Many homes have a shower mixer with nothing but a hose outlet. Their owners want a rain shower overhead and a hand shower, without opening the wall or replacing the mixer. We need a wall-mounted shower column set: an overhead rain head, a hand shower whose height can be set, and a control that sends the water to one or the other. A hose from the existing mixer feeds it; the mixer still sets temperature and flow.

Adults and children use it daily with soapy hands. The water is often hard, and scale must come off the nozzles without tools. No control on the set may shut the water off, since the mixer does that. Used water must not run back into the mixer. Hoses follow EN 1113. The set hangs beside chromed taps and should match them.

The maker is a bathroom-fittings works. Its mould slides move only square to the mould's opening, and its lathes cannot thread an end that has another standing close beside it.

| Target | Value |
|---|---|
| Yearly volume | 40,000 sets |
| Works cost | at most 45 euros |
| Mixer outlet | G1/2 male (ISO 228), facing up, 400 to 500 mm below the set |
| Height, top to lowest hose connection | at most 1,250 mm |
| Rain head's centre from wall | at least 300 mm |
| Rain head | at least 200 mm across, tilts 15 degrees each way |
| Hand shower's height range | at least 550 mm |
| Locked height holds | 30 N; set by hand with at most 50 N, or 1 N m if it turns |
| Hand shower sprays | three |
| Supply pressure | 5 bar, borne by every wetted part |
| Flow, either head, at 3 bar | at least 8 L/min |
| Outlet control | if it turns, bears 2 N m at either end |
| Holes in the tiles | at most three |
| Dry mass | at most 3 kg |

The designer's answer:

**What the brief comes down to**

Three load cases matter: 5 bar in the waterways, 30 N hanging on the hand shower's holder, and 2 N m from a hand on the outlet control. Mass and cost push toward few metal parts. The ban on shutting off rules the design of both selectors.

**1. One tube is both pipe and rail**

A separate rail, say 18 x 1 mm and 750 mm long, would weigh π x 17 x 1 x 750 x 7.9e-6 = 0.32 kg. That takes a set estimated at 2.7 kg to its 3 kg limit, and adds a plated part. So the slider runs on the water pipe.

The riser is stainless tube, 22 x 1 mm. At 5 bar its hoop stress is 0.5 x 20 / (2 x 1) = 5 MPa. Two bends of 58 mm radius carry it 300 mm forward and then down. With the tube's axis 63 mm from the wall, the rain head's centre is 363 mm out. Brass G1/2 spigots are brazed into both ends and are no wider than the tube, so brackets and slider pass over the lower one.

**2. Two holes in the tiles**

Brackets with two screws each would need four holes. Instead each post hangs on a nylon spool held by one 5 x 60 screw. A cone-point M4 screw in the post bears behind the spool's head and draws the post to the wall at any angle. An M4 grub screw through the post's front clamps the riser. The posts are zinc because they carry these two threads. They stand 724 mm apart. An O-ring holds each post's cap on. It stands about 0.25 mm proud of the cap's bore, where a square edge would shave it, so the bore's mouth is bevelled by 0.3 mm.

**3. Changing outlets without shutting off**

A lift valve with a 12 mm seat would hold 113 mm² x 0.5 = 57 N against the hand at 5 bar. Lapped ceramic discs only slide, so they are chosen and bought in.

- The fixed disc has two 5.2 mm ports, 4.3 mm from the axis. The turning disc has one curved window.
- Halfway round, the window's end circles stand 4.3 mm from the port centres. With both 5.2 mm across, each port is still open by 0.9 mm.
- An EPDM gasket, squeezed from 3 to 2.3 mm, seals the ports and presses the discs together. Two stainless sleeves through it back the rubber and key the cartridge to the body.
- The acetal shell holds discs and stem as one cartridge, clamped by a brass ring. A lug on the stem ends the half turn.

The body is brass. Its two lower ports stand 35 mm apart, which leaves 14 mm between G1/2 threads, too close for the lathe. Separate brass nipples are therefore screwed in on O-rings. The inlet nipple holds a bought check valve.

**4. A height lock that children can open**

At a friction of 0.1 on two faces, 30 N needs a grip of 30 / 0.2 = 150 N. A plain spring brake would put that 150 N on a thumb button, against the 50 N allowed. A screw clamp does not: 0.6 N m on an M8 x 1.25 spindle gives roughly 400 N, which holds 400 x 0.1 x 2 = 80 N. The spindle pushes a nylon shoe with an EPDM pad against the riser. One turn frees it.

The slider's housing, knob and holder are ABS, for cost and mass. The holder tilts through 45 degrees against a squeezed rubber washer.

**5. A wide head that stays light**

The rain head is 229 mm across. Two 1.5 mm stainless sheets of 224 mm would weigh 0.93 kg; the ABS face, 1.4 to 2.4 mm thick, and the 2.4 mm backing plate weigh about 0.2 kg. The plate is welded to the face's rim and to 48 posts. Between them lies a silicone mat with 216 teats, which pass through the face, so a thumb rubs off scale. A 20 mm brass ball, sealed by an O-ring, carries the head; its neck meets the collar at 17.9 degrees of tilt.

**6. Three sprays from a dry handle**

The handle leans 14 degrees to the head, so no slide can core it in one piece with the cup. The cup carries the handle's back, and a front shell is welded on. To keep pressure off that weld, one ABS water tube runs from the G1/2 end to a valve housing in the head.

Turning the face by its tab brings one of three ports, 36 degrees apart, under a sprung rubber seal. The web between ports is 1.2 mm at the sealing face and the seal's bore is 6 mm, so water always passes. A sprung ball marks each setting. The 131 teats are split into 27, 44 and 60.

**7. Hoses and joints**

Feed hose (600 mm) and hand hose (1,500 mm) are bought finished to EN 1113. Every G1/2 joint seals on a flat EPDM washer; those at the inlet and at both heads carry strainers. The union nut is 24 mm across its flats, which leaves 1.45 mm of wall at the thread relief; 23 mm would leave only 0.95 mm.

**Making, at 40,000 a year**

- Riser: mandrel-bent bright tube, plated after brazing. It asks for one bend radius.
- Diverter body: hot-forged, bored, tapped and plated. All its axes lie in one plane, the forging's parting plane.
- Spigots, nipples, union, stem, lock ring, clamp spindle, ball, socket and collar: turned from brass bar. They ask for thread reliefs.
- Posts: zinc die castings with draft and slides, then tapped and plated.
- Chromed ABS parts: moulded and plated, with walls mostly 2 to 2.5 mm.
- Faces, plates, valve housing, water tube, shell, spools and shoe: moulded, with a melting ridge at each ultrasonic weld.
- Mats, gasket, port seal and brake pad: pressed in silicone or EPDM. Flat and friction washers: die-cut.
- Port sleeves: cut from stainless tube. Springs: coiled from stainless wire.
- Bought: discs, hoses, check valve, strainers, O-rings, screws and threaded insert.

**Assembly**

1. Screw the nipples into the diverter body. Build the cartridge and clamp it in; add knob, check valve and union.
2. Weld each spray unit round its mat. Fit cover, ball, collar and socket to the rain head.
3. Weld the handle's shell on before plating. Screw in the valve housing, cement the water tube, then fit seal, detent and spray unit.
4. Put the shoe into the slider through the rail's bore; add washer and holder.
5. Slide upper post, slider and lower post up the riser, fitting the knob on the way. Clamp and cap the posts.
6. Screw the spools to the wall, hang the column and tighten the side screws.
7. Connect diverter, rain head, hoses and hand shower.

**Check against the brief**

| Target | Verdict |
|---|---|
| 40,000 a year | processes chosen for it |
| Works cost | not costed; served by the shared tube, ABS heads and slider, and bought hoses; parts, plating and assembly must be priced against the 45 euros before release |
| Mixer connection | met: G1/2, 600 mm hose |
| Height | met: 1,096 mm |
| Head from wall | met: 363 mm |
| Head size, tilt | met: 229 mm, 17.9 degrees |
| Height range | met: 651 mm with the hand shower in place, about 630 mm with it at its most upright |
| 30 N hold | to be tested; estimate 80 N at 0.6 N m |
| Three sprays | met |
| 5 bar everywhere | missed in the spray chambers; riser 5 MPa; walls, threads and screws of the other waterways still to be worked out, then tested at 5 bar |
| 8 L/min | to be tested; 6.3 m/s in the 5.2 mm disc port, 7.8 m/s in the inner hand spray's 27 jets of 0.9 mm |
| Stops, 2 N m | to be tested; about 37 MPa on the shell's stop, and up to 2 / 0.0086 = 233 N on each sleeve |
| Holes | met: two |
| Mass | to be weighed; estimate 2.7 kg before the heads are strengthened |
| No shut-off | met at both selectors |
| No backflow | check valve fitted; to be tested |
| Hoses to EN 1113 | met: bought to it |
| Match with chromed taps | plated outside; spray faces white, hand shower's back plug grey |
| Scale off without tools | soft teats; to be tested |

The pressure miss needs explaining. With every jet blocked, the rain head's face is estimated to yield at about 2 bar and the hand shower's posts at about 4. Open jets keep the chambers far below supply pressure, but hard water can block them, and the rain head could then burst above the user. Before release both heads must be strengthened, at some cost in mass, to bear 5 bar with every jet blocked, and pressure-tested that way. Still to be worked out are the faces' thickness, the number and width of the posts, and what their welds hold. The model doesn't have this strengthening yet: it still shows both heads as the weaker ones described here.

Other trade-offs:

- Only the two grub screws stop the riser turning; a side push of about 20 N on the rain head may swing it. This stays open: before release the riser needs a positive hold, such as a dimple under each grub screw, which the model lacks.
- The slider's knob can be unscrewed completely, though the shoe stays in.
- The holder's 45 degrees is a modest range.

design.py (build123d, millimetres) builds the pieces and their assembly, and ends with product, the parts list, where each made piece names the folder of its shop programs. Its other words: bodies: what moves as one, the first standing still; joins: how the copies of a body hold; joints: a tree, each at 0 in the pose drawn; stops: copies that meet at the end of a range; followers: pushed along until they touch; springs: their two ends; order: each copy with the way it comes from, and how far; show: about six seconds of the product at work; stands: false if it is held, hung or bolted down; mounted: what a wall, door or bench holds; slings: cloth or cord fast to two bodies; yearly: how many are made in a year; spec: the ratings, loads, sizes and flows of such a product; turn: leaves its place by turning. Part 1 of 2:

FILE: design.py
"""Shower column set: riser with rain head, slider with three-spray hand shower, ceramic diverter and two hoses."""

from collections import namedtuple
from math import acos, asin, atan2, cos, degrees, hypot, radians, sin, sqrt, tan

from build123d import *


CUT, KEEP = Mode.SUBTRACT, Mode.INTERSECT
DRAFT = 0.6
WALL = 2.4
DIRECTOR, DIRECTOR_WIDTH = 0.3, 0.45  # the ridge that melts in an ultrasonic weld, drawn unmelted in its mate
LEAD, LEAD_WIDTH = 0.5, 0.3  # 30 degree lead-in for an O-ring
GATE_FLAT = 0.5  # room for a gate's vestige on a rim that fits or turns

# G1/2 joints (ISO 228): z = 0 is the male end's sealing face, +z points into the male piece
G_D, G_PITCH, G_CORE = 20.955, 1.814, 19
G_LENGTH, G_RELIEF_D, G_SHOULDER, G_COLLAR = 7.7, 18.4, 10.5, 11.5
G_MOUTH = 8
G_UNDERCUT_D, G_UNDERCUT = 21.1, (-1.1, 1.9)  # the nuts' thread relief
WASHER_D, WASHER_BORE, SHEET, SQUEEZED = G_CORE + 0.4, 11, 2, 1.6
STRAINER_BORE, FLANGE_D, FLANGE_Z = 9, 18.4, -3.1

# Hoses, bought finished (EN 1113)
HOSE_D, HOSE_BORE, HOSE_PITCH, HOSE_START = 14, 9, 5, -5
FEED_LENGTH = 600
FERRULE_D, FERRULE_END = 15, -20
TAIL_D, TAIL_FLANGE_Z, TAIL_END, TAIL_BORE = 10, -2.6, -19, 6.8
NUT_D, NUT_END, NUT_HOLE, KNURLS, KNURL = 23, -4.6, 15.2, 30, 7
CONE_D, CONE_START, CONE_END = 21, -2, -22

# Diverter body: the origin is where the riser's axis crosses the barrel's
BARREL_D, BARREL_FRONT, BARREL_REAR, PORT_D = 26, -28, 48, 20
NECK_TOP, INLET_END, OUTLET_END, OUTLET_Y = 33, -20.5, -23.5, 35
NIPPLE_THREAD, NIPPLE_SHOULDER, NIPPLE_TIP, NIPPLE_BORE, NIPPLE_HEX, PORT_TAPPED, PORT_DRILLED = 16, 8.5, 16, 10, 8, 10, 11.5
CHECK_LENGTH, CHECK_BORE = 12, 6.5  # a DN10 check valve in the inlet
UNION_D, UNION_MOUTH, UNION_END, UNION_FLATS, UNION_FLAT_TOP = 26, 9.7, -4.7, 24, 4
UNION_SHANK, UNION_THREAD, UNION_SEAT, UNION_TIP, UNION_HEX = 16, 14, -4.9, -13, 8
NECK_TAPPED, NECK_DRILLED = 10.5, 12
GLAND, GLAND_OVER, GROOVE_UNDER = 2.2, 0.6, 1.8  # an O-ring's seat and groove, across more and less than its thread

# Cartridge: z = 0 is the chamber's floor, +z points to the knob
FLOOR_Y, CHAMBER_D, RING_D, RING_START, RING_TAPPED, RING_CORE = 2, 20.5, 22, 24.5, 22.2, 20.7
CHAMBER = FLOOR_Y - BARREL_FRONT
DISC_D, DISC_PORT_D, WAY_D, WAY_R, EAR_WIDTH, EAR_R = 17, 5.2, 5.5, 4.3, 3, 9.9
GASKET, GASKET_GAP, GASKET_WEB, SLEEVE_D, SLEEVE_SEAT, SLEEVE_TOP = 3, 2.3, 1.4, 6, 3, 3.6
FIXED_TOP, DISC_TOP, BLADE_TIP, COLLAR_Z, ROOF_Z, GLAND_Z, SHELL_TOP = 4.8, 7.6, 6.2, 11.5, 16, 17.9, 20
BLADE, BLADE_WIDTH, COLLAR_D, LUG_R, WINDOW_TOP, SHELL_BORE = 2.8, 8, 11, 8.3, 13.5, 17.5
STEM_D, STEM_END, STEM_FLATS, FLAT_START = 8, 46, 5, 35
STEM_GROOVE_D, STEM_GROOVE, STEM_RINGS = 5.8, 2, (19.5, 24)
RING_BORE, RING_HEX, RING_CORNERS, RING_TOP, STEM_TAPPED, STEM_DRILLED = 12, 17, 19.4, 34.5, 7, 10
KNOB_END, KNOB_FIN, KNOB_FLOOR = 56, 18, 48.5
CAP_D, CAP_PROUD, CAP_FOOT, CAP_GROOVE_D, CAP_RING_Z = 9.6, 0.6, -3.8, 7.4, -1.8
CAP_BORE, CAP_LEAD, CAP_LEAD_ANGLE, CAP_LEAD_R = CAP_D + 0.25, 0.9, 20, 0.2
GROOVE = 2  # for O-rings of 1.5 cord

# Heights above the diverter's axis, which stands a feed hose's length above the floor
FOOT = FEED_LENGTH + G_MOUTH + NIPPLE_SHOULDER - INLET_END
TUBE_D, TUBE_WALL, BEND_R, ARM_Z, REACH, DROP = 22, 1, 58, 1053, 300, 76
SPIGOT_LAP, SPIGOT_BORE = 10, 14
POST_Z, SLIDER_Z = (155, 879), 616
UNION_Z = NECK_TOP - UNION_SEAT
TUBE_START = UNION_Z + G_COLLAR
RAIL_HOLE = 22.4

# Brackets: z = 0 is the wall
STAND_OFF, POST_D, POST_CAP_D, ROSE_D, ROSE, POST_END, POST_LIP, CAP_END = 63, 35.5, 35, 44, 6, 79, 83.5, 86
POST_BORE, POST_ROOF, LIP_D, LIP_GROOVE_D, LIP_RING_Z, POST_DRAFT = 31, 75.5, 30, 27.6, 81.2, 1
GRUB_D, GRUB, GRUB_BOSS_Z = 4, 8, 74.3
SOCKET, SPOOL_D, SPOOL_WAIST, SPOOL_FOOT, SIDE_SCREW, SIDE_SCREW_Z, SIDE_TIP_R, SIDE_TIP = 17, 26.6, 21, 2.4, 6, 12, 11.2, 0.6

# Slider: x runs along its barrel, from the rail's axis
SLIDER_D, HOUSING_END, SEAM, LOCK_END, HOLDER_END, SEAT_X, SLIT = 34, 22, 0.3, -43, 66, 50, 15
LOCK_FIN, LOCK_LEAN, HOLDER_LEAN = 28.5, 20, 22
SLIDER_BORE, SHOE_WIDTH, SHOE_HEIGHT, SHOE, PAD_WIDTH, PAD_HEIGHT, PAD, PAD_SQUEEZE = 29.6, 10, 26, 4.5, 9, 22, 3, 0.7
PRONG_WIDTH, PRONG_HEIGHT, PRONG, PRONG_Z, TAKE_UP = 6, 3.4, 6.5, 10.8, 0.8
SPINDLE_D, SPINDLE_PITCH, POINT_D, POINT, RELIEF_D, RELIEF, INSERT_D, INSERT, SPINDLE_HEAD_D = 8, 1.25, 5, 2.4, 6.3, 2, 9, 10, 12
# From the rail's axis toward the knob
PAD_BACK = TUBE_D / 2 - PAD_SQUEEZE + PAD
SHOE_BACK = PAD_BACK + SHOE
GROOVE_BACK = SHOE_BACK + 1.5
INSERT_END = GROOVE_BACK + INSERT
SHOULDER = INSERT_END + TAKE_UP
SPINDLE_TIP, SPINDLE_END, KNOB_RIM = SHOE_BACK - SHOULDER, -LOCK_END - WALL - SHOULDER, HOUSING_END + 0.2 - INSERT_END  # from its shoulder
PIVOT_D, PIVOT_END, FRICTION_D, FRICTION_BORE, FRICTION_SHEET, FRICTION_GAP = 9.5, 27.3, 22, 10.4, 3, 2.3
DOG_R, DOG_ARC, DOG_TIP, DOG_ROOT, HOLDER_RANGE = 12.7, 55, 14, SEAT_X, (-12, 33)
CONE_Z = 16.5
WAIST_Z = -9

# Spray heads: z = 0 is the rim of the face, which looks down
Head = namedtuple("Head", "r crown teat rings start posts post_d zones terraces")
RAIN = Head(112, 3, 3, [(8 + 13 * k, 6 * (k + 1)) for k in range(8)], 57, [(27.5, 9), (53.5, 15), (79.5, 24)], 5.2, [], [67, 93])
HAND = Head(48.9, 4, 2.6, [(4, 3), (10, 9), (16.5, 15), (24, 20), (30.5, 24), (38, 30), (44, 32)], 270, [(13.2, 6), (27.2, 12)], 2.4, [20.5, 34.5], [19.6, 33.6, 41.7])
FACE, FACE_RIM, MAT, MAT_SQUEEZE, PLATE_Z, PLATE_TOP, RIB = 2.4, 1.6, 1.2, 0.25, 6, 8.4, 1.5
POST_WALL, POST_TOP = 1.2, 5
RISE, RAMP, JET, TEAT_TIP, TEAT_DRAFT, NOZZLE_WAIST = 1, 1.4, 0.9, -1.3, 4, 0.45

# Rain head and its swivel
RAIN_R, RAIN_RIM, RAIN_TILT = 114.5, 13, 9.5
BALL_D, BALL_Z, BALL_NECK, BALL_THREAD, BALL_SHOULDER, BALL_TOP, BALL_BORE = 20, 30, 13, 12, 12.5, 18.3, 8
BALL_HEX, BALL_HEX_Z = 6, 6
SOCKET_D, SOCKET_END, SOCKET_FLATS = 24, -7.5, 22
SWIVEL_THREAD, SWIVEL_START, SWIVEL_NECK, SEAT_TOP, SWIVEL_TOP = 25, BALL_Z - 2.5, BALL_Z + 3, BALL_Z + 5, BALL_Z + 7.5
SWIVEL_TAPPED, SWIVEL_PILOT = SWIVEL_START - 1.6, SWIVEL_START - 3.2
SWIVEL_D, SWIVEL_FLATS, SWIVEL_MOUTH, SEAT_D, SEAL_Z = 32, 30, 18.5, 21.6, BALL_Z - 6.4

# Hand shower
HAND_R, HAND_RIM, HAND_BACK, HANDLE_ANGLE, TAB_R = 51.5, 12, 33, 14, (37, 54)
HANDLE = Plane((0, -177, -17), x_dir=(-1, 0, 0), z_dir=(0, cos(radians(HANDLE_ANGLE)), sin(radians(HANDLE_ANGLE))))
# The handle's sections: along it, width, thickness, set forward, fullness of its front, rise of its back
HANDLE_ROWS = [(7 * k, 29 - k / 6, 29 - 0.43 * k, 0, 2 + 0.11 * k, 0) for k in range(16)]
HANDLE_ROWS += [(112, 27.5, 22.2, 0, 3.7, 0), (119, 30.5, 22, 0.3, 3.8, 0), (126, 37.5, 21.8, 1.5, 3.9, 0.9), (133, 49, 21, 3.2, 4, 2.7), (140, 60, 18.5, 5, 4, 5.4),
                (147, 62, 13, 6.7, 4, 9.2), (154, 54, 9, 7, 4, 10.3)]
HANDLE_WALL, SHELL_SIDE, TONGUE, BACK_CAP_D, BACK_CAP_Z = 3, 23.5, 1, 13.5, 29.5
# Water tube and its socket, along the handle
PLUG_D, PLUG, PLUG_BORE, WINDOW_D, NOSE_D, NOSE, NOSE_TIP = 23, 12, 14, 11.5, 7.6, 2.3, 159.8
INTAKE_D, INTAKE_MOUTH, INTAKE, DUCT_D, DUCT_Z = 10, 152.5, 7.8, 5.4, 21.9
# Spray selector
SPRAY_STEP, PORT_R, SPRAY_PORT_D, OPENINGS, TROUGH_Z, TROUGH_WALL = 36, 12.5, 5.5, (27.5, 39.5), 3.4, 1.3
LID_TOP, SKIRT_Z, LEDGE_Z, SEAT_Z, CATCH_Z, CATCH_D, ROTOR_D = 10.2, 10.6, 10.8, 12.8, 13.3, 37.8, 35.2
SEAL_D, SEAL_BORE, SEAL_HEIGHT, SEAL_FLOOR, SEAL_ROOF, SEAL_SPRING_D, SEAL_WIRE = 10.2, 6, 5, 14.4, 18.4, 8, 0.6
HUB_D, HUB_TOP, HUB_GLAND_D, HOUSING_TOP, FIXINGS, FIXING_D, PINS, PIN_D = 8, 22.5, 10.3, 15.3, [(-26, 4), (26, 4)], 7.5, [(-8, 6), (8, 6)], 3
RUNNING_Z, PEG_D, THRUST_R = 8.8, 4.2, 45.5
FIXING_SLOT = 0.8
DETENT_R, DETENT_D, DETENT_BALL, DIMPLE, SPRING_SEAT = 36, 8.4, 5, 0.9, 22.5
DETENT_Z = PLATE_TOP + DETENT_BALL / 2 - DIMPLE
SPRING_D, SPRING_WIRE, SPRING_START = 4.9, 0.6, DETENT_Z + 1.7


def taper(length, draft=DRAFT):
    """What a drafted face leans in over a length."""
    return abs(length) * tan(radians(draft))


def turned(points, on=Plane.XY, mode=Mode.ADD):
    """Revolves a half section of (radius, height) points about the plane's normal."""
    with BuildSketch(Plane(on.origin, x_dir=on.x_dir, z_dir=-on.y_dir)) as half:
        with BuildLine():
            Polyline(*points, close=True)
        make_face()
    revolve(half.sketch, Axis(on.origin, on.z_dir), mode=mode)


def peg(d, start, end, draft=0, on=Plane.XY, mode=Mode.ADD):
    """A round boss or hole that is d across at its start and narrows by the draft."""
    turned([(0, start), (d / 2, start), (d / 2 - taper(end - start, draft), end), (0, end)], on, mode)


def drilled(d, depth, at, along):
    """A blind hole with the drill's point."""
    turned([(0, 0), (d / 2, 0), (d / 2, depth), (0, depth + 0.3 * d)], Plane(at, z_dir=along), CUT)


def rib(width, height, start, end, on=Plane.XY, mode=Mode.ADD):
    """A drafted block, centred on the plane's normal."""
    with BuildSketch(on.offset(start)) as root:
        Rectangle(width, height)
    extrude(root.sketch, end - start, taper=DRAFT, mode=mode)


def flats(across, low, high):
    """Two spanner flats, square to x."""
    with Locations((across, 0, (low + high) / 2), (-across, 0, (low + high) / 2)):
        Box(across, 2 * across, high - low, mode=CUT)


def gate_flat(r, out=(1, 0, 0)):
    """A flat on a round rim, which keeps the gate's vestige inside its circle"""
    split(bisect_by=Plane(Vector(out) * (r - GATE_FLAT), z_dir=out), keep=Keep.BOTTOM)


def hexagon(across, low, high, mode=Mode.ADD):
    with BuildSketch(Plane.XY.offset(low)) as section:
        RegularPolygon(across / 2, 6, major_radius=False)
    extrude(section.sketch, high - low, mode=mode)


def lead_in(d, mouth, inward, on=Plane.XY):
    """Bevels the mouth of a bore that an O-ring enters."""
    turned([(0, mouth), (d / 2 + LEAD_WIDTH, mouth), (d / 2, mouth + inward * LEAD), (0, mouth + inward * LEAD)], on, CUT)


def director(r, z):
    """A ring of the weld's ridge."""
    turned([(r - DIRECTOR_WIDTH / 2, z), (r + DIRECTOR_WIDTH / 2, z), (r, z + DIRECTOR)])


def ring(d, bore, low, high):
    with BuildPart() as part:
        peg(d, low, high)
        peg(bore, low, high, mode=CUT)
    return part.part


def lathe_work(outside, inside):
    """A piece between two turned outlines."""
    with BuildPart() as part:
        turned(outside + inside[::-1])
    return part.part


# ---------------------------------------------------------------- riser and G1/2 fittings

G_MALE = [(G_RELIEF_D / 2, 0), (G_D / 2, 1.3), (G_D / 2, G_LENGTH), (G_RELIEF_D / 2, G_LENGTH), (G_RELIEF_D / 2, G_SHOULDER)]


def make_riser():
    with BuildPart() as riser:
        with BuildLine() as path:
            FilletPolyline((0, 0, TUBE_START), (0, 0, ARM_Z), (0, -REACH, ARM_Z), (0, -REACH, ARM_Z - DROP), radius=BEND_R)
        with BuildSketch(Plane.XY.offset(TUBE_START)):
            Circle(TUBE_D / 2)
            Circle(TUBE_D / 2 - TUBE_WALL, mode=CUT)
        sweep(path=path.line)
    return riser.part


SPIGOT_SHANK, SPIGOT_END = TUBE_D - 2 * TUBE_WALL - 0.25, G_COLLAR + SPIGOT_LAP
NIPPLE_SHANK = [(NIPPLE_THREAD / 2 - 0.6, NIPPLE_TIP), (NIPPLE_THREAD / 2, NIPPLE_TIP - 0.6), (NIPPLE_THREAD / 2, NIPPLE_SHOULDER), (G_RELIEF_D / 2, NIPPLE_SHOULDER),
                (G_D / 2, NIPPLE_SHOULDER - 1.2)]


def make_riser_spigot():
    """A G1/2 male end with a collar and a shank that is silver-brazed into the tube."""
    collar = [(TUBE_D / 2, G_SHOULDER), (TUBE_D / 2, G_COLLAR), (SPIGOT_SHANK / 2, G_COLLAR), (SPIGOT_SHANK / 2, SPIGOT_END)]
    return lathe_work(G_MALE + collar, [(SPIGOT_BORE / 2, 0), (SPIGOT_BORE / 2, SPIGOT_END)])


def make_port_nipple():
    # Screwed in (M16 x 1) on an O-ring, since no lathe tool reaches between the two ports
    with BuildPart() as nipple:
        turned([(0, 0), *G_MALE[:2], *NIPPLE_SHANK[::-1], (0, NIPPLE_TIP)])
        add(ring(G_RELIEF_D, NIPPLE_THREAD - GROOVE_UNDER, NIPPLE_SHOULDER, NIPPLE_SHOULDER + GROOVE), mode=CUT)
        peg(NIPPLE_BORE, 0, CHECK_LENGTH, mode=CUT)  # the check valve's seat
        hexagon(NIPPLE_HEX, CHECK_LENGTH, NIPPLE_TIP, CUT)
    return nipple.part


def swivel_nut(outside, hole):
    """A G1/2 nut whose lip draws a flange against the washer."""
    mouth, end = outside[0][1], outside[-1][1]
    with BuildPart() as nut:
        add(lathe_work(outside, [(G_D / 2, mouth), (G_D / 2, 0), (G_CORE / 2, 0), (G_CORE / 2, FLANGE_Z), (hole / 2, FLANGE_Z), (hole / 2, end)]))
        peg(G_UNDERCUT_D, *G_UNDERCUT, mode=CUT)
    return nut.part


def barrel(d, top, end):
    """A plain outline with its upper edge broken."""
    return [(d / 2 - 0.3, top), (d / 2, top - 0.3), (d / 2, end)]


KNURLED_NUT = barrel(NUT_D, G_MOUTH, NUT_END)
CONE_NUT = barrel(NUT_D, G_MOUTH, CONE_START) + [(CONE_D / 2, CONE_END)]
UNION_NUT = barrel(UNION_D, UNION_MOUTH, UNION_END)
UNION_TAIL = [(UNION_THREAD / 2 - 0.7, UNION_TIP), (UNION_THREAD / 2, UNION_TIP + 0.7), (UNION_THREAD / 2, UNION_SEAT), (UNION_SHANK / 2, UNION_SEAT),
              (UNION_SHANK / 2, FLANGE_Z), (FLANGE_D / 2, FLANGE_Z), (FLANGE_D / 2, -SQUEEZED)]


def make_knurled_nut():
    with BuildPart() as nut:
        add(swivel_nut(KNURLED_NUT, NUT_HOLE))
        with PolarLocations(NUT_D / 2 + 0.4, KNURLS):
            Cylinder(0.7, KNURL, mode=CUT)
    return nut.part


def make_cone_nut():
    return swivel_nut(CONE_NUT, NUT_HOLE)


def make_union_nut():
    with BuildPart() as nut:
        add(swivel_nut(UNION_NUT, UNION_SHANK + 0.2))
        flats(UNION_FLATS, UNION_END, UNION_FLAT_TOP)
    return nut.part


def make_union_tail():
    with BuildPart() as tail:
        turned([(0, UNION_TIP), *UNION_TAIL, (0, -SQUEEZED)])
        add(ring(UNION_SHANK, UNION_THREAD - GROOVE_UNDER, UNION_SEAT - GROOVE, UNION_SEAT), mode=CUT)
        hexagon(UNION_HEX, UNION_TIP, 0, CUT)
    return tail.part


def make_hose_tail():
    """The liner is clamped on it by a sleeve of its own, inside the cover; drawn without barbs and sleeve"""
    outside = [(HOSE_BORE / 2 - 0.3, TAIL_END), (TAIL_D / 2, TAIL_END + 1.5), (TAIL_D / 2, TAIL_FLANGE_Z), (FLANGE_D / 2, TAIL_FLANGE_Z), (FLANGE_D / 2, -SQUEEZED)]
    return lathe_work(outside, [(TAIL_BORE / 2, TAIL_END), (TAIL_BORE / 2, -SQUEEZED)])


def make_ferrule():
    """Crimped onto the steel cover; its flange is caught under the nut's lip and takes the pull."""
    outside = [(FERRULE_D / 2, FERRULE_END), (FERRULE_D / 2, FLANGE_Z), (FLANGE_D / 2, FLANGE_Z), (FLANGE_D / 2, TAIL_FLANGE_Z)]
    return lathe_work(outside, [(HOSE_D / 2, FERRULE_END), (HOSE_D / 2, TAIL_FLANGE_Z)])


def make_flat_washer(bore=WASHER_BORE):
    return ring(WASHER_D, bore, -(SHEET + SQUEEZED) / 2, (SHEET - SQUEEZED) / 2)


def make_hose(path):
    """A wound stainless cover on an EPDM liner, smooth under its ferrules."""
    length, plain = path.length, HOSE_START - FERRULE_END
    outside = [(0, 0), (plain / 2, 0)]
    for turn in range(int((length - 2 * plain) / HOSE_PITCH)):
        outside += [(plain + turn * HOSE_PITCH + step, depth) for step, depth in ((0.5, 0), (1.6, 0.9), (2.7, 0))]
    outside += [(length - plain / 2, 0), (length, 0)]
    stations = [(s, HOSE_D / 2 - depth) for s, depth in outside] + [(s, HOSE_BORE / 2) for s, _ in outside[:0:-3] + outside[:1]]
    hoops = []
    for s, r in stations:
        way = path % (s / length)
        hoops.append(Wire.make_circle(r, Plane(path @ (s / length), x_dir=way.cross(Vector(1, 1, 0)), z_dir=way)))
    return Solid(Shell([face for pair in zip(hoops, hoops[1:] + hoops[:1]) for face in Shell.make_loft(pair, ruled=True).faces()])).fix()


# ---------------------------------------------------------------- brackets

def post_room():
    """Four ribs centre the wall socket, and the lowest carries the side screw's thread"""
    with BuildPart() as room:
        peg(POST_BORE, 0, POST_ROOF, POST_DRAFT)
        turned([(0, 0), (ROSE_D / 2 - WALL, 0), (ROSE_D / 2 - 2 * WALL, ROSE - WALL), (0, ROSE - WALL)])
        for angle in range(0, 360, 90):
            rib(POST_BORE - SPOOL_D + 1, 8, POST_ROOF, 0.5, Plane(Rot(Z=angle) * Pos(POST_BORE / 2)), CUT)
    return room.part

def bracket_post_casting():
    """In zinc, whose roof bears the grub screw that keeps the arm from swinging."""
    with BuildPart() as post:
        peg(ROSE_D, 0, ROSE, 2)
        fillet(post.edges().sort_by(Axis.Z)[-1], 3.5)
        peg(POST_D, ROSE, POST_END, POST_DRAFT)
        fillet(post.edges().sort_by(Axis.Z)[-1], 0.8)
        peg(LIP_D - 0.3, POST_END, POST_LIP, POST_DRAFT)
        add(ring(POST_D, LIP_GROOVE_D, LIP_RING_Z - GROOVE / 2, LIP_RING_Z + GROOVE / 2), mode=CUT)  # an O-ring holds the cap on
        add(post_room(), mode=CUT)
        peg(LIP_D - 6, POST_LIP, POST_END, 3, mode=CUT)
        peg(2 * GRUB_D + 1, POST_END, POST_LIP, 3)
        peg(2 * GRUB_D + 1, POST_ROOF, GRUB_BOSS_Z, 3)
        peg(GRUB_D - 1, POST_LIP, POST_ROOF, 2, mode=CUT)
        with Locations((0, 0, STAND_OFF)):
            Cylinder(RAIL_HOLE / 2, ROSE_D, rotation=(90, 0, 0), mode=CUT)
    return post.part


def make_bracket_post():
    with BuildPart() as post:
        add(bracket_post_casting())
        peg(GRUB_D, POST_LIP, GRUB_BOSS_Z, mode=CUT)  # M4
        peg(GRUB_D, 0, POST_D, on=Plane((0, 0, SIDE_SCREW_Z), z_dir=(0, -1, 0)), mode=CUT)  # M4 side screw
    return post.part


def make_bracket_cap():
    with BuildPart() as cap:
        peg(POST_CAP_D, POST_END, CAP_END, POST_DRAFT)
        fillet(cap.edges().filter_by(GeomType.CIRCLE), 0.8)
        peg(LIP_D + 0.08, POST_END, CAP_END - WALL, POST_DRAFT, mode=CUT)
        lead_in(LIP_D + 0.08 - 2 * taper(LEAD, POST_DRAFT), POST_END, 1)
    return cap.part


FLANK_Z = [SIDE_SCREW_Z + SIDE_TIP / 2 + d / 2 - SIDE_TIP_R for d in (SPOOL_WAIST, SPOOL_D)]


def make_wall_socket():
    """A spool on the wall screw. At any angle the side screw's point bears behind its head and draws the post to the wall"""
    r, waist, under = SPOOL_D / 2, SPOOL_WAIST / 2, SOCKET - WALL
    with BuildPart() as socket:
        turned([(0, 0), (r - 0.05, 0), (r, SPOOL_FOOT), (waist, SPOOL_FOOT), (waist, FLANK_Z[0]), (r, FLANK_Z[1]), (r - 0.05, SOCKET), (0, SOCKET)])
        peg(SPOOL_WAIST - 2 * WALL, 0, under, POST_DRAFT, mode=CUT)
        peg(10.4, under, 0, DRAFT)
        peg(5.4, 0, SOCKET, -DRAFT, mode=CUT)
        turned([(0, SOCKET), (5, SOCKET), (0, SOCKET - 5)], mode=CUT)
    return socket.part


# ---------------------------------------------------------------- diverter

FLOOR = Plane((0, FLOOR_Y, 0), x_dir=(1, 0, 0), z_dir=(0, -1, 0))
PORTS = [(0, INLET_END), (OUTLET_Y, OUTLET_END)]
WAYS = [(WAY_R, 7), (-WAY_R, 22)]  # height and depth of the two ways behind the discs
# Diameter, depth, start and direction of the slanted ways from neck, inlet and outlet
SLANTED_WAYS = [(d, depth, (0, y, z), (0, cos(radians(angle)), sin(radians(angle))))
                for d, depth, y, z, angle in ((WAY_D, 32, -3, NECK_TOP, -67), (7, 16, 1.2, INLET_END, 125), (7, 26, OUTLET_Y + 3, OUTLET_END, 125))]


def diverter_forging(stock=0):
    """The body's outside, with stock on the four faces that are milled."""
    with BuildPart() as body:
        with BuildSketch():
            with BuildLine():
                side = Polyline((BARREL_D / 2, BARREL_REAR - 1), (BARREL_D / 2, BARREL_FRONT - stock), (0, BARREL_FRONT - 2 * stock), (0, BARREL_REAR))
                TangentArc(side @ 1, side @ 0, tangent=(1, 0))
            make_face()
            fillet(vertices().group_by(Axis.X)[-1].sort_by(Axis.Y)[-1], 1.5)
        revolve(axis=Axis.Y)
        for y, end in [(0, NECK_TOP), *PORTS]:
            out = stock if end > 0 else -stock
            turned([(0, 0), (PORT_D / 2, 0), (PORT_D / 2, end + out), (0, end + 2 * out)], Plane((0, y, 0)))
        for y, radius in ((0, 2), (OUTLET_Y, 1.2)):
            fillet([e for e in body.edges().filter_by(GeomType.BSPLINE) if abs(e.center().Y - y) < PORT_D / 2 + 1], radius)
    return body.part


def sealed_port(d, tapped, on):
    """A thread of pitch 1 behind an O-ring's seat."""
    peg(d, 0, tapped, on=on, mode=CUT)
    peg(d + GLAND_OVER, 0, GLAND, on=on, mode=CUT)
    lead_in(d + GLAND_OVER, 0, 1, on)


def make_diverter_body():
    with BuildPart() as body:
        add(diverter_forging())
        turned([(0, 0), (CHAMBER_D / 2, 0), (CHAMBER_D / 2, RING_CORE - LEAD), (RING_D / 2 - 0.5, RING_CORE), (RING_D / 2 - 0.5, CHAMBER), (0, CHAMBER)], FLOOR, CUT)
        peg(RING_D, RING_TAPPED, CHAMBER, on=FLOOR, mode=CUT)  # M22 x 1
        drilled(UNION_THREAD - 1, NECK_DRILLED, (0, 0, NECK_TOP), (0, 0, -1))
        sealed_port(UNION_THREAD, NECK_TAPPED, Plane((0, 0, NECK_TOP), z_dir=(0, 0, -1)))
        for y, end in PORTS:
            peg(NIPPLE_THREAD - 1, 0, PORT_DRILLED, on=Plane((0, y, end)), mode=CUT)
            sealed_port(NIPPLE_THREAD, PORT_TAPPED, Plane((0, y, end)))
        for z, depth in WAYS:
            peg(SLEEVE_D + 0.1, 0, -SLEEVE_SEAT, on=Plane(FLOOR.location * Pos(Y=z)), mode=CUT)
            drilled(WAY_D, depth, (0, FLOOR_Y, z), (0, 1, 0))
        for way in SLANTED_WAYS:
            drilled(*way)
    return body.part


def make_fixed_disc():
    """Two ports, stepped for the sleeves, and two ears that key the shell."""
    with BuildPart() as disc:
        with BuildSketch(Plane.XY.offset(GASKET_GAP)):
            Rectangle(2 * EAR_R, EAR_WIDTH)
            Circle(EAR_R, mode=KEEP)
            Circle(DISC_D / 2)
        extrude(amount=FIXED_TOP - GASKET_GAP)
        for y in (-WAY_R, WAY_R):
            peg(DISC_PORT_D, 0, FIXED_TOP, on=Plane((0, y, 0)), mode=CUT)
            peg(SLEEVE_D + 0.1, 0, SLEEVE_TOP + 0.4, on=Plane((0, y, 0)), mode=CUT)
    return disc.part


def make_port_sleeve():
    """Backs the gasket against the chamber's pressure, and is one of the cartridge's two feet"""
    return ring(SLEEVE_D, DISC_PORT_D, -SLEEVE_SEAT, SLEEVE_TOP)


def make_base_gasket():
    """Its pad seals both ports and presses the discs together; its web grips the shell's mouth and closes the cartridge"""
    with BuildPart() as gasket:
        with BuildSketch(Plane.XY.offset(GASKET_GAP / 2)):
            SlotOverall(DISC_D, DISC_D - 2 * WAY_R, rotation=90)
        extrude(amount=GASKET / 2, both=True)
        peg(SHELL_BORE + 0.3, (GASKET_GAP - GASKET_WEB) / 2, (GASKET_GAP + GASKET_WEB) / 2)
        with GridLocations(1, 2 * WAY_R, 1, 2):
            Cylinder(SLEEVE_D / 2 - 0.1, 3 * GASKET, mode=CUT)
    return gasket.part


def make_turning_disc():
    with BuildPart() as disc:
        with BuildSketch(Plane.XY.offset(FIXED_TOP)):
            Circle(DISC_D / 2)
            SlotArc(Edge.make_circle(WAY_R, start_angle=60, end_angle=120), DISC_PORT_D, mode=CUT)
        extrude(amount=DISC_TOP - FIXED_TOP)
        with BuildSketch(Plane.XY.offset(BLADE_TIP)):
            Rectangle(COLLAR_D + 1, BLADE + 0.1)
        extrude(amount=DISC_TOP, mode=CUT)
    return disc.part


def make_cartridge_shell():
    with BuildPart() as shell:
        peg(CHAMBER_D - 0.2, GLAND_Z, 0, DRAFT)
        peg(CHAMBER_D - 2.5, GLAND_Z, SHELL_TOP)
        peg(RING_BORE - 0.5, SHELL_TOP, STEM_RINGS[-1] + 2, DRAFT)
        peg(SHELL_BORE, 0, ROOF_Z, DRAFT, mode=CUT)
        for x in (-7.9, 7.9):  # stops for the stem's lug
            rib(2.8, 2.4, ROOF_Z, COLLAR_Z + 0.2, Plane((x, BLADE / 2 + 1.2, 0)))
        peg(STEM_D + 0.2, ROOF_Z, CHAMBER, mode=CUT)
        lead_in(STEM_D + 0.2, ROOF_Z, 1)
        rib(9, BARREL_D, 0, WINDOW_TOP, mode=CUT)  # two inlet windows, so that it works either way round
        rib(BARREL_D, EAR_WIDTH + 0.25, 0, FIXED_TOP + 0.5, mode=CUT)
        gate_flat(CHAMBER_D / 2 - 0.1, (0, 1, 0))
    return shell.part


def make_stem():
    with BuildPart() as stem:
        peg(BLADE_WIDTH, BLADE_TIP, COLLAR_Z)
        Box(COLLAR_D, BLADE, 2 * COLLAR_Z, mode=KEEP)
        with BuildSketch(Plane.XY.offset(COLLAR_Z)):
            Rectangle(LUG_R, BLADE, align=(Align.MIN, Align.CENTER))
            Circle(LUG_R, mode=KEEP)
            Circle(COLLAR_D / 2)
            fillet(vertices().group_by(Axis.X)[-2], 1.6)
        extrude(amount=ROOF_Z - COLLAR_Z)
        peg(STEM_D, ROOF_Z, STEM_END)
        chamfer(stem.edges().sort_by(Axis.Z)[-1], 0.4)
        add([ring(COLLAR_D, STEM_GROOVE_D, z - STEM_GROOVE / 2, z + STEM_GROOVE / 2) for z in STEM_RINGS], mode=CUT)
        flats(STEM_FLATS, FLAT_START, STEM_END)
        peg(3, STEM_END, STEM_END - STEM_TAPPED, mode=CUT)  # M3
        drilled(2.5, STEM_DRILLED, (0, 0, STEM_END), (0, 0, -1))
    return stem.part


HEX_START = CHAMBER - 0.2
LOCK_RING = [(CHAMBER_D / 2 - 0.1, SHELL_TOP), (CHAMBER_D / 2 - 0.1, RING_START), (RING_D / 2, RING_START + 0.8), (RING_D / 2, HEX_START)]


def make_lock_ring():
    """Its hexagon stands out of the body, under the knob, and takes a 17 mm spanner"""
    with BuildPart() as lock:
        peg(RING_CORNERS, HEX_START, RING_TOP)
        hexagon(RING_HEX, HEX_START, RING_TOP, KEEP)
        turned([(0, SHELL_TOP), *LOCK_RING, (0, HEX_START)])
        peg(RING_BORE, SHELL_TOP, RING_TOP, mode=CUT)
    return lock.part


def finned(d, tip, tip_width, flank):
    """A knob's outline: a circle with a fin along +y."""
    with BuildSketch() as outline:
        spread = tip_width / 2 + taper(tip - d / 4, flank)
        Polygon((-spread, d / 4), (spread, d / 4), (tip_width / 2, tip), (-tip_width / 2, tip), align=None)
        fillet(vertices().group_by(Axis.Y)[-1], tip_width * 0.35)
        Circle(d / 2)
    return outline.sketch


def make_diverter_knob():
    start = CHAMBER + SEAM
    with BuildPart() as knob:
        extrude(Pos(Z=start) * finned(BARREL_D, KNOB_FIN, 2.6, 25), KNOB_END - start, taper=DRAFT)
        fillet(knob.faces().sort_by(Axis.Z)[-1].edges(), 0.5)
        extrude(Pos(Z=start) * finned(BARREL_D - 2 * WALL, KNOB_FIN - 4, 2.4, 15), KNOB_END - WALL - start, taper=DRAFT, mode=CUT)
        peg(CAP_D + 4, KNOB_END - WALL, FLAT_START + 0.5, 1)
        with BuildSketch(Plane.XY.offset(FLAT_START)):
            Circle(STEM_D / 2 + 0.22)
            Rectangle(STEM_FLATS + 0.44, BARREL_D, mode=KEEP)
        extrude(amount=STEM_END - FLAT_START, taper=DRAFT, mode=CUT)
        peg(3.4, STEM_END, KNOB_END, mode=CUT)
        peg(CAP_D - 1.4, KNOB_END, KNOB_FLOOR, 1, mode=CUT)
        # The cap's seat, with a rounded lead-in for its O-ring
        throat, foot = [(CAP_BORE / 2 - taper(z), KNOB_END + z) for z in (-CAP_LEAD, CAP_FOOT)]
        turned([(0, KNOB_END), (throat[0] + taper(CAP_LEAD, CAP_LEAD_ANGLE), KNOB_END), throat, foot, (0, foot[1])], mode=CUT)
        fillet(knob.edges(Select.LAST).filter_by(GeomType.CIRCLE).sort_by(Axis.Z)[-2:], CAP_LEAD_R)
    return knob.part


def make_screw_cap():
    with BuildPart() as cap:
        peg(CAP_D, CAP_FOOT, CAP_PROUD)
        fillet(cap.edges().sort_by(Axis.Z)[-1], CAP_PROUD)
        add(ring(BARREL_D, CAP_GROOVE_D, CAP_RING_Z - GROOVE / 2, CAP_RING_Z + GROOVE / 2), mode=CUT)  # an O-ring holds it in
        peg(4.4, CAP_FOOT, -1, 1, mode=CUT)
    return cap.part


# ---------------------------------------------------------------- slider

RIGHT, LEFT = Plane.YZ, Plane((0, 0, 0), x_dir=(0, -1, 0), z_dir=(-1, 0, 0))


def rail_bore():
    with BuildPart() as bore:
        for end in (-SLIDER_D, SLIDER_D):
            peg(RAIL_HOLE, 0, end, -DRAFT)
    return bore.part


def shoe_groove():
    """Beside the rail, and open below"""
    with BuildPart() as groove:
        rib(GROOVE_BACK - 2.6, SHOE_WIDTH + 1.3, -SLIDER_D, SHOE_HEIGHT / 2 + 0.2, Plane((-GROOVE_BACK / 2 - 1.6, 0, 0)))
    return groove.part


def dogs(middle, arc, start, end):
    """Three drafted sectors inside the barrel's wall, which end the holder's swing"""
    with BuildPart() as sectors:
        with BuildSketch(RIGHT.offset(start)) as root:
            with PolarLocations(0, 3, middle):
                Polygon(*[(x, side * x * tan(radians(arc / 2))) for x, side in ((5, -1), (20, -1), (20, 1), (5, 1))], align=None)
            Circle(SLIDER_D / 2 - 1, mode=KEEP)
            Circle(DOG_R, mode=CUT)
        extrude(root.sketch, end - start, taper=DRAFT)
    return sectors.part


def make_slider_housing():
    arc = 120 - DOG_ARC - (HOLDER_RANGE[1] - HOLDER_RANGE[0]) + 2 * degrees(taper(DOG_ROOT - 1) / (SLIDER_BORE / 2))
    with BuildPart() as rooms:
        for side in (LEFT, RIGHT):
            peg(SLIDER_BORE, HOUSING_END, 1, DRAFT, side)
        peg(RAIL_HOLE + 3.2, -SLIDER_D, SLIDER_D, mode=CUT)
        rib(SHOE_WIDTH + 6, SLIDER_D, 1, HOUSING_END, LEFT, CUT)
        peg(FRICTION_D, 1, HOUSING_END, DRAFT, RIGHT, CUT)
        peg(FRICTION_D - 5, HOUSING_END, TUBE_D / 2 + 2.5, DRAFT, RIGHT)
        add(dogs(90, arc, 1, HOUSING_END), mode=CUT)
    with BuildPart() as housing:
        peg(SLIDER_D, -HOUSING_END, HOUSING_END, on=RIGHT)
        chamfer(housing.edges().filter_by(GeomType.CIRCLE), 0.3)
        add(rooms.part, mode=CUT)
        peg(PIVOT_D + 0.3, TUBE_D / 2 + 2, PIVOT_END, DRAFT, RIGHT)
        peg(3.4, PIVOT_END, TUBE_D / 2 + 2.5, DRAFT, RIGHT, CUT)
        peg(INSERT_D + 6.4, HOUSING_END, INSERT_END - 0.5, DRAFT, LEFT)
        peg(INSERT_D, SHOE_BACK, INSERT_END, on=LEFT, mode=CUT)  # moulded over an M8 insert
        add([rail_bore(), shoe_groove()], mode=CUT)
        for y in (-PRONG_Z, PRONG_Z):  # windows for the shoe's prongs
            rib(PRONG_WIDTH + 0.4, PRONG_HEIGHT + 0.4, HOUSING_END, SHOE_BACK, Plane(LEFT.location * Pos(Y=y)), CUT)
    return housing.part


def slider_insert():
    return LEFT.offset(INSERT_END).location * ring(INSERT_D, SPINDLE_D, -INSERT, 0)


def make_brake_shoe():
    """Its two prongs run in the housing's windows, and the rail shuts it in, with or without the knob"""
    with BuildPart() as shoe:
        rib(SHOE_WIDTH, SHOE_HEIGHT, SHOE_BACK, PAD_BACK)
        for y in (-PRONG_Z, PRONG_Z):
            rib(PRONG_WIDTH, PRONG_HEIGHT, SHOE_BACK, SHOE_BACK + PRONG, Plane((0, y, 0)))
    return shoe.part


def make_brake_pad():
    """Its squeeze is drawn half into the shoe and half into the rail"""
    with BuildPart() as pad:
        rib(PAD_WIDTH, PAD_HEIGHT, PAD_BACK + PAD_SQUEEZE / 2, TUBE_D / 4)
        with Locations((0, 0, -PAD_SQUEEZE / 2)):
            Cylinder(TUBE_D / 2, SLIDER_D, rotation=(90, 0, 0), mode=CUT)
    return pad.part


SPINDLE = [(POINT_D / 2, SPINDLE_TIP), (POINT_D / 2, SPINDLE_TIP + POINT - 1), (SPINDLE_D / 2, SPINDLE_TIP + POINT + 0.5), (SPINDLE_D / 2, 0),
           (SPINDLE_HEAD_D / 2, 0), (SPINDLE_HEAD_D / 2, SPINDLE_END - 2), (SPINDLE_HEAD_D / 2 - 0.7, SPINDLE_END)]
ANCHOR_D, ANCHOR = 10.4, (4, 6)


def make_clamp_spindle():
    """Locked, its shoulder still stands off the insert, so that it takes up set and wear; the knob is moulded over its knurled head"""
    with BuildPart() as spindle:
        turned([(0, SPINDLE_TIP), *SPINDLE, (0, SPINDLE_END)])
        add([ring(SLIDER_D, RELIEF_D, -RELIEF, 0), ring(SLIDER_D, ANCHOR_D, *ANCHOR)], mode=CUT)
    return spindle.part


def make_slider_knob():
    with BuildPart() as knob:
        extrude(Pos(Z=KNOB_RIM) * finned(SLIDER_D, LOCK_FIN, 3.4, 1.5), SPINDLE_END + WALL - KNOB_RIM, taper=DRAFT)
        fillet(knob.faces().sort_by(Axis.Z)[-1].edges(), 0.8)
        peg(SLIDER_BORE, KNOB_RIM, SPINDLE_END, DRAFT, mode=CUT)
        peg(SPINDLE_HEAD_D + 5, SPINDLE_END, 1.5, 1)
        add(make_clamp_spindle(), mode=CUT)
    return knob.part


def seat_d(z):
    """The holder's seat has the taper of a hose's conical nut."""
    return NUT_D + (z - CONE_Z - CONE_START) * (NUT_D - CONE_D) / (CONE_START - CONE_END)


def seat(wall=0):
    """The conical seat, grown by a wall; below its waist it opens by the draft."""
    with BuildPart() as cone:
        turned([(0, WAIST_Z), *[(seat_d(z) / 2 + wall, z) for z in (WAIST_Z, SLIDER_D)], (0, SLIDER_D)], Plane((SEAT_X, 0, 0)))
        peg(seat_d(WAIST_Z) + 2 * wall, WAIST_Z, -SLIDER_D, -1, Plane((SEAT_X, 0, 0)))
    return cone.part


def slit():
    """The hose goes in through the slit, and the pivot screw through the well behind it"""
    with BuildPart() as hole:
        rib(SLIT + 0.4, SLIDER_D + 6, HOLDER_END, SEAT_X, RIGHT)
        peg(SLIT - 0.4, HOLDER_END, PIVOT_END, DRAFT, RIGHT)
    return hole.part


def make_holder():
    start, hub = HOUSING_END + SEAM, HOUSING_END + FRICTION_GAP
    stops = dogs(150 - HOLDER_LEAN - sum(HOLDER_RANGE) / 2, DOG_ARC, DOG_ROOT, DOG_TIP)
    with BuildPart() as room:
        peg(SLIDER_BORE, HOLDER_END, SEAT_X + 1, DRAFT, RIGHT)  # the horns beside the slit are cored
        rib(SLIT + 4, 2 * SLIDER_D, SEAT_X, HOLDER_END, RIGHT, CUT)
        peg(SLIDER_BORE, start, SEAT_X - 1, DRAFT, RIGHT)
        add(seat(1.8), mode=CUT)
        peg(FRICTION_D - 0.6, SEAT_X, hub, DRAFT, RIGHT, CUT)
        add(stops, mode=CUT)
    with BuildPart() as tips:
        peg(SLIDER_BORE - 0.5, start, DOG_TIP, DRAFT, RIGHT)
        add(stops, mode=KEEP)
    with BuildPart() as holder:
        peg(SLIDER_D, start, HOLDER_END, on=RIGHT)
        fillet(holder.edges().sort_by(Axis.X)[-1], 1)
        chamfer(holder.edges().sort_by(Axis.X)[0], 0.3)
        add(room.part, mode=CUT)
        add(tips.part)
        add([seat(), slit()], mode=CUT)
        peg(PIVOT_D + 0.3, hub, PIVOT_END, on=RIGHT, mode=CUT)
    return holder.part


def make_friction_washer():
    return ring(FRICTION_D, FRICTION_BORE, (FRICTION_GAP - FRICTION_SHEET) / 2, (FRICTION_GAP + FRICTION_SHEET) / 2)


# ---------------------------------------------------------------- spray units of both heads

def crown(head, r):
    """Height of the domed face at a radius."""
    sphere = (head.r ** 2 + head.crown ** 2) / (2 * head.crown)
    return sphere - sqrt(sphere ** 2 - r ** 2) - head.crown


def terrace(head, r):
    """Height of the face's back, which follows the dome in flat steps for the mat to seal on"""
    return FACE - head.crown + RISE * sum(r >= edge for edge in head.terraces)


def over_terraces(head, r, level, top, draft=0):
    """The room above the terraces, raised by level, out to a radius."""
    radii = [0, *[x for edge in head.terraces for x in (edge - RAMP, edge)], r]
    with BuildPart() as room:
        turned([(x, terrace(head, x) + level) for x in radii] + [(r + taper(top, draft), top), (0, top)])
    return room.part


def spots(head, rings, start):
    """Places on the domed face, evenly spaced on rings."""
    return [(Rot(Z=start + 360 * k / count) * Pos(r, 0, crown(head, r))).position for r, count in rings for k in range(count)]

def nozzles(head):
    """The hand shower's tab takes the room of two."""
    return [p for p in spots(head, head.rings, head.start) if head is RAIN or abs(p.X) > 3 or p.Y > -TAB_R[0]]


def posts(head, r, count):
    """One ring of the posts that tie a face to its plate; the hand shower's troughs take the room of three"""
    return [(p.X, p.Y) for p in spots(head, [(r, count)], 90) if head is RAIN or p.Y > -0.8 * r or p.X < -1]


def nozzle_hole(head):
    """A dimple, and behind it the taper of a teat."""
    r, length = head.teat / 2 + 0.05, 2 * FACE
    with BuildPart() as hole:
        with BuildSketch(Plane.XZ):
            with BuildLine():
                shank = Polyline((0, NOZZLE_WAIST - r), (0, length), (r + taper(length - NOZZLE_WAIST, TEAT_DRAFT), length), (r, NOZZLE_WAIST))
                dimple = CenterArc(shank @ 0, r * sqrt(2), 45, -45)
                Line(dimple @ 1, shank @ 0)
            make_face()
        revolve(axis=Axis.Z)
    return hole.part


def weld_post(head, foot):
    """Hollow if it is thick enough to sink"""
    with BuildPart() as post:
        peg(head.post_d, POST_TOP, foot, -1)
        director((head.post_d - POST_WALL) / 2, POST_TOP)
        if head.post_d > 2 * POST_WALL:
            peg(head.post_d - 2 * POST_WALL, POST_TOP, foot, 1, mode=CUT)
    return post.part


def spray_face(head):
    with BuildPart() as face:
        with BuildSketch(Plane.XZ):
            with BuildLine():
                dome = ThreePointArc([(r, crown(head, r)) for r in (0, head.r / 2, head.r)])
                Polyline(dome @ 1, (head.r - 0.1, PLATE_Z), (0, PLATE_Z), dome @ 0)
            make_face()
        revolve(axis=Axis.Z)
        add(over_terraces(head, head.r - FACE_RIM - 0.1, 0, PLATE_Z, DRAFT), mode=CUT)
        with Locations(*nozzles(head)):
            add(nozzle_hole(head), mode=CUT)
        director(head.r - 0.1 - FACE_RIM / 2, PLATE_Z)
        for r, count in head.posts:
            with Locations(*posts(head, r, count)):
                add(weld_post(head, terrace(head, r)))
    return face.part


def nozzle_mat(head):
    r = head.r - FACE_RIM - 0.2
    with BuildPart() as teat:
        peg(head.teat - 2 * taper(NOZZLE_WAIST - TEAT_TIP, TEAT_DRAFT), TEAT_TIP, 2 * FACE, -TEAT_DRAFT)
    with BuildPart() as mat:
        add(over_terraces(head, r, 0, PLATE_Z))
        with Locations(*nozzles(head)):
            add(teat.part)
        add(over_terraces(head, head.r, MAT, PLATE_TOP), mode=CUT)
        for d, places in ((JET, nozzles(head)), *[(head.post_d, posts(head, *row)) for row in head.posts]):
            with Locations(*places):
                Cylinder(d / 2, 2 * PLATE_Z, mode=CUT)
    return mat.part


def spray_plate(head):
    """Its rings and bosses squeeze the mat, and it is welded to the face's rim and posts"""
    with BuildPart() as plate:
        level, lean = MAT - MAT_SQUEEZE, taper(PLATE_Z)
        for r in head.zones + [head.r - FACE_RIM - 0.15 - RIB / 2]:
            inner, outer, foot = r - RIB / 2, r + RIB / 2, terrace(head, r) + level
            turned([(inner, PLATE_Z), (outer, PLATE_Z), (outer - lean, foot), (inner + lean, foot)])
        for r, count in head.posts:
            with BuildPart(mode=Mode.PRIVATE) as boss:
                peg(head.post_d + 2.7, PLATE_Z, terrace(head, r) + level, 1)
                peg(head.post_d + 0.1, POST_TOP, terrace(head, r) + level, -1, mode=CUT)
            with Locations(*posts(head, r, count)):
                add(boss.part)
        peg(2 * head.r, PLATE_Z, PLATE_TOP, 1)
    return plate.part


# ---------------------------------------------------------------- rain head

def make_rain_face():
    return spray_face(RAIN)


def make_rain_mat():
    return nozzle_mat(RAIN)


def rain_plate_moulding():
    seal_floor = SEAL_Z - 1.15
    with BuildPart() as plate:
        add(spray_plate(RAIN))
        peg(SWIVEL_THREAD + 6, PLATE_TOP, SWIVEL_NECK, DRAFT)
        peg(SWIVEL_THREAD + 1, PLATE_Z, seal_floor - 2, DRAFT, mode=CUT)
        peg(SWIVEL_THREAD - 1, SWIVEL_PILOT, SWIVEL_NECK, -DRAFT, mode=CUT)
        peg(BALL_D, seal_floor, SWIVEL_NECK, mode=CUT)
        peg(14.5, PLATE_Z, SWIVEL_NECK, mode=CUT)
    return plate.part


def make_rain_plate():
    with BuildPart() as plate:
        add(rain_plate_moulding())
        peg(SWIVEL_THREAD, SWIVEL_TAPPED, SWIVEL_NECK, mode=CUT)  # M25 x 1, tapped
    return plate.part


def make_rain_cover():
    hole, inner = SWIVEL_THREAD / 2 + 0.2, RAIN.r + 0.6
    with BuildPart() as cover:
        with BuildSketch(Plane.XZ):
            with BuildLine():  # the top rises to a boss round the swivel
                Polyline((inner + 0.1, 0), (RAIN_R, 0), (RAIN_R - 0.2, RAIN_RIM), (32, 21), (18, SEAT_TOP), (hole, SEAT_TOP), (hole, SWIVEL_NECK),
                         (16.8, SWIVEL_NECK), (31, 18.9), (inner - 0.1, RAIN_RIM - 2), close=True)
            make_face()
            fillet([v for v in vertices() if 25 < v.X < 35], 20)
            fillet([v for v in vertices() if v.X > inner + 1], 0.8)
        revolve(axis=Axis.Z)
    return cover.part


BALL_END = -sqrt(BALL_D ** 2 - BALL_BORE ** 2) / 2
BALL_STUD = [(BALL_THREAD / 2 - 0.7, BALL_TOP), (BALL_THREAD / 2, BALL_TOP - 0.7), (BALL_THREAD / 2, BALL_SHOULDER), (BALL_NECK / 2, BALL_SHOULDER),
             (BALL_NECK / 2, sqrt(BALL_D ** 2 - BALL_NECK ** 2) / 2)]
BALL_RELIEF_D, BALL_RELIEF, SOCKET_RELIEF_D, SOCKET_RELIEF, SWIVEL_RELIEF_D = 10.6, 1.5, 21.2, 3, 23.6
BALL_SOCKET = barrel(SOCKET_D, G_MOUTH, SOCKET_END)
SWIVEL_COLLAR = [(SWIVEL_THREAD / 2 - 0.7, SWIVEL_START), (SWIVEL_THREAD / 2, SWIVEL_START + 0.7), (SWIVEL_THREAD / 2, SEAT_TOP), (SWIVEL_D / 2, SEAT_TOP), (SWIVEL_D / 2, SWIVEL_TOP)]


def make_ball():
    with BuildPart() as ball:
        Sphere(BALL_D / 2)
        turned([(0, BALL_TOP), *BALL_STUD, (BALL_NECK / 2, 0), (0, 0)])
        add(ring(BALL_D, BALL_RELIEF_D, BALL_SHOULDER, BALL_SHOULDER + BALL_RELIEF), mode=CUT)
        peg(BALL_BORE, -BALL_D, BALL_HEX_Z, mode=CUT)
        hexagon(BALL_HEX, BALL_HEX_Z, BALL_TOP, CUT)  # a key, put through the socket, tightens the stud
    return ball.part


def make_ball_socket():
    with BuildPart() as socket:
        add(lathe_work(BALL_SOCKET, [(G_D / 2, G_MOUTH), (G_D / 2, -SQUEEZED), (BALL_THREAD / 2, -SQUEEZED), (BALL_THREAD / 2, SOCKET_END)]))
        peg(SOCKET_RELIEF_D, -SQUEEZED, SOCKET_RELIEF - SQUEEZED, mode=CUT)
        flats(SOCKET_FLATS, SOCKET_END, -SQUEEZED - 1)
    return socket.part


def make_swivel_collar():
    with BuildPart() as collar:
        add(lathe_work(SWIVEL_COLLAR, [(SEAT_D / 2, SWIVEL_START), (SEAT_D / 2, SEAT_TOP), (SWIVEL_MOUTH / 2, SEAT_TOP), (SWIVEL_MOUTH / 2, SWIVEL_TOP)]))
        add(ring(SWIVEL_D, SWIVEL_RELIEF_D, SWIVEL_NECK, SEAT_TOP), mode=CUT)
        flats(SWIVEL_FLATS, SEAT_TOP, SWIVEL_TOP)
    return collar.part


def make_ball_seat():
    with BuildPart() as bearing:
        peg(SEAT_D - 0.1, SEAT_TOP - 2.8, SEAT_TOP)
        with Locations((0, 0, BALL_Z)):
            Sphere(BALL_D / 2, mode=CUT)
        gate_flat(SEAT_D / 2 - 0.05)
    return bearing.part


# ---------------------------------------------------------------- hand shower

PORT = Plane((0, -PORT_R, 0))
DETENT = Plane((0, DETENT_R, 0))
CHANNELS = [(270 + k * SPRAY_STEP, r) for k, r in zip((-1, 0, 1), (PORT_R, *OPENINGS))]  # direction and end of the way to each spray


def oval(along, width, thickness, forward, fullness, rise):
    """A section of the handle: an ellipse behind, and a front that flattens as its fullness rises over 2."""
    back, front = [[(width / 2 * sin(t) ** power, height * cos(t) ** power - forward) for t in map(radians, (0, 15, 45, 75))]
                   for height, power in ((thickness / 2 + rise, 1), (-thickness / 2, 2 / fullness))]
    half = back + [(width / 2, -forward)] + front[::-1]
    with BuildSketch(HANDLE.offset(along)) as section:
        with BuildLine():
            Spline(half, tangents=((1, 0), (-1, 0)))
            mirror(about=Plane.YZ)
        make_face()
    return section.sketch


def handle(wall=0):
    """The handle's outside, or the room inside a wall."""
    with BuildPart() as grip:
        loft([oval(along - wall / 3 * (along == 0), width - 2 * wall, thickness - 2 * wall, *rest) for along, width, thickness, *rest in HANDLE_ROWS])
        if wall:
            peg(PLUG_D + 0.2, -1, PLUG, DRAFT, HANDLE)
    return grip.part


def handle_front(half_width=SHELL_SIDE):
    """All that lies in front of the handle's widest line."""
    knee = HANDLE.from_local_coords((0, 0, (HAND_RIM - HANDLE.origin.Z) / HANDLE.z_dir.Z))
    end = HANDLE.from_local_coords((0, 0, -40))
    with BuildPart() as front:
        with BuildSketch(Plane.YZ):
            Polygon((end.Y, -60), (90, -60), (90, HAND_RIM), (knee.Y, HAND_RIM), (end.Y, end.Z), align=None)
        extrude(amount=half_width, both=True)
    return front.part
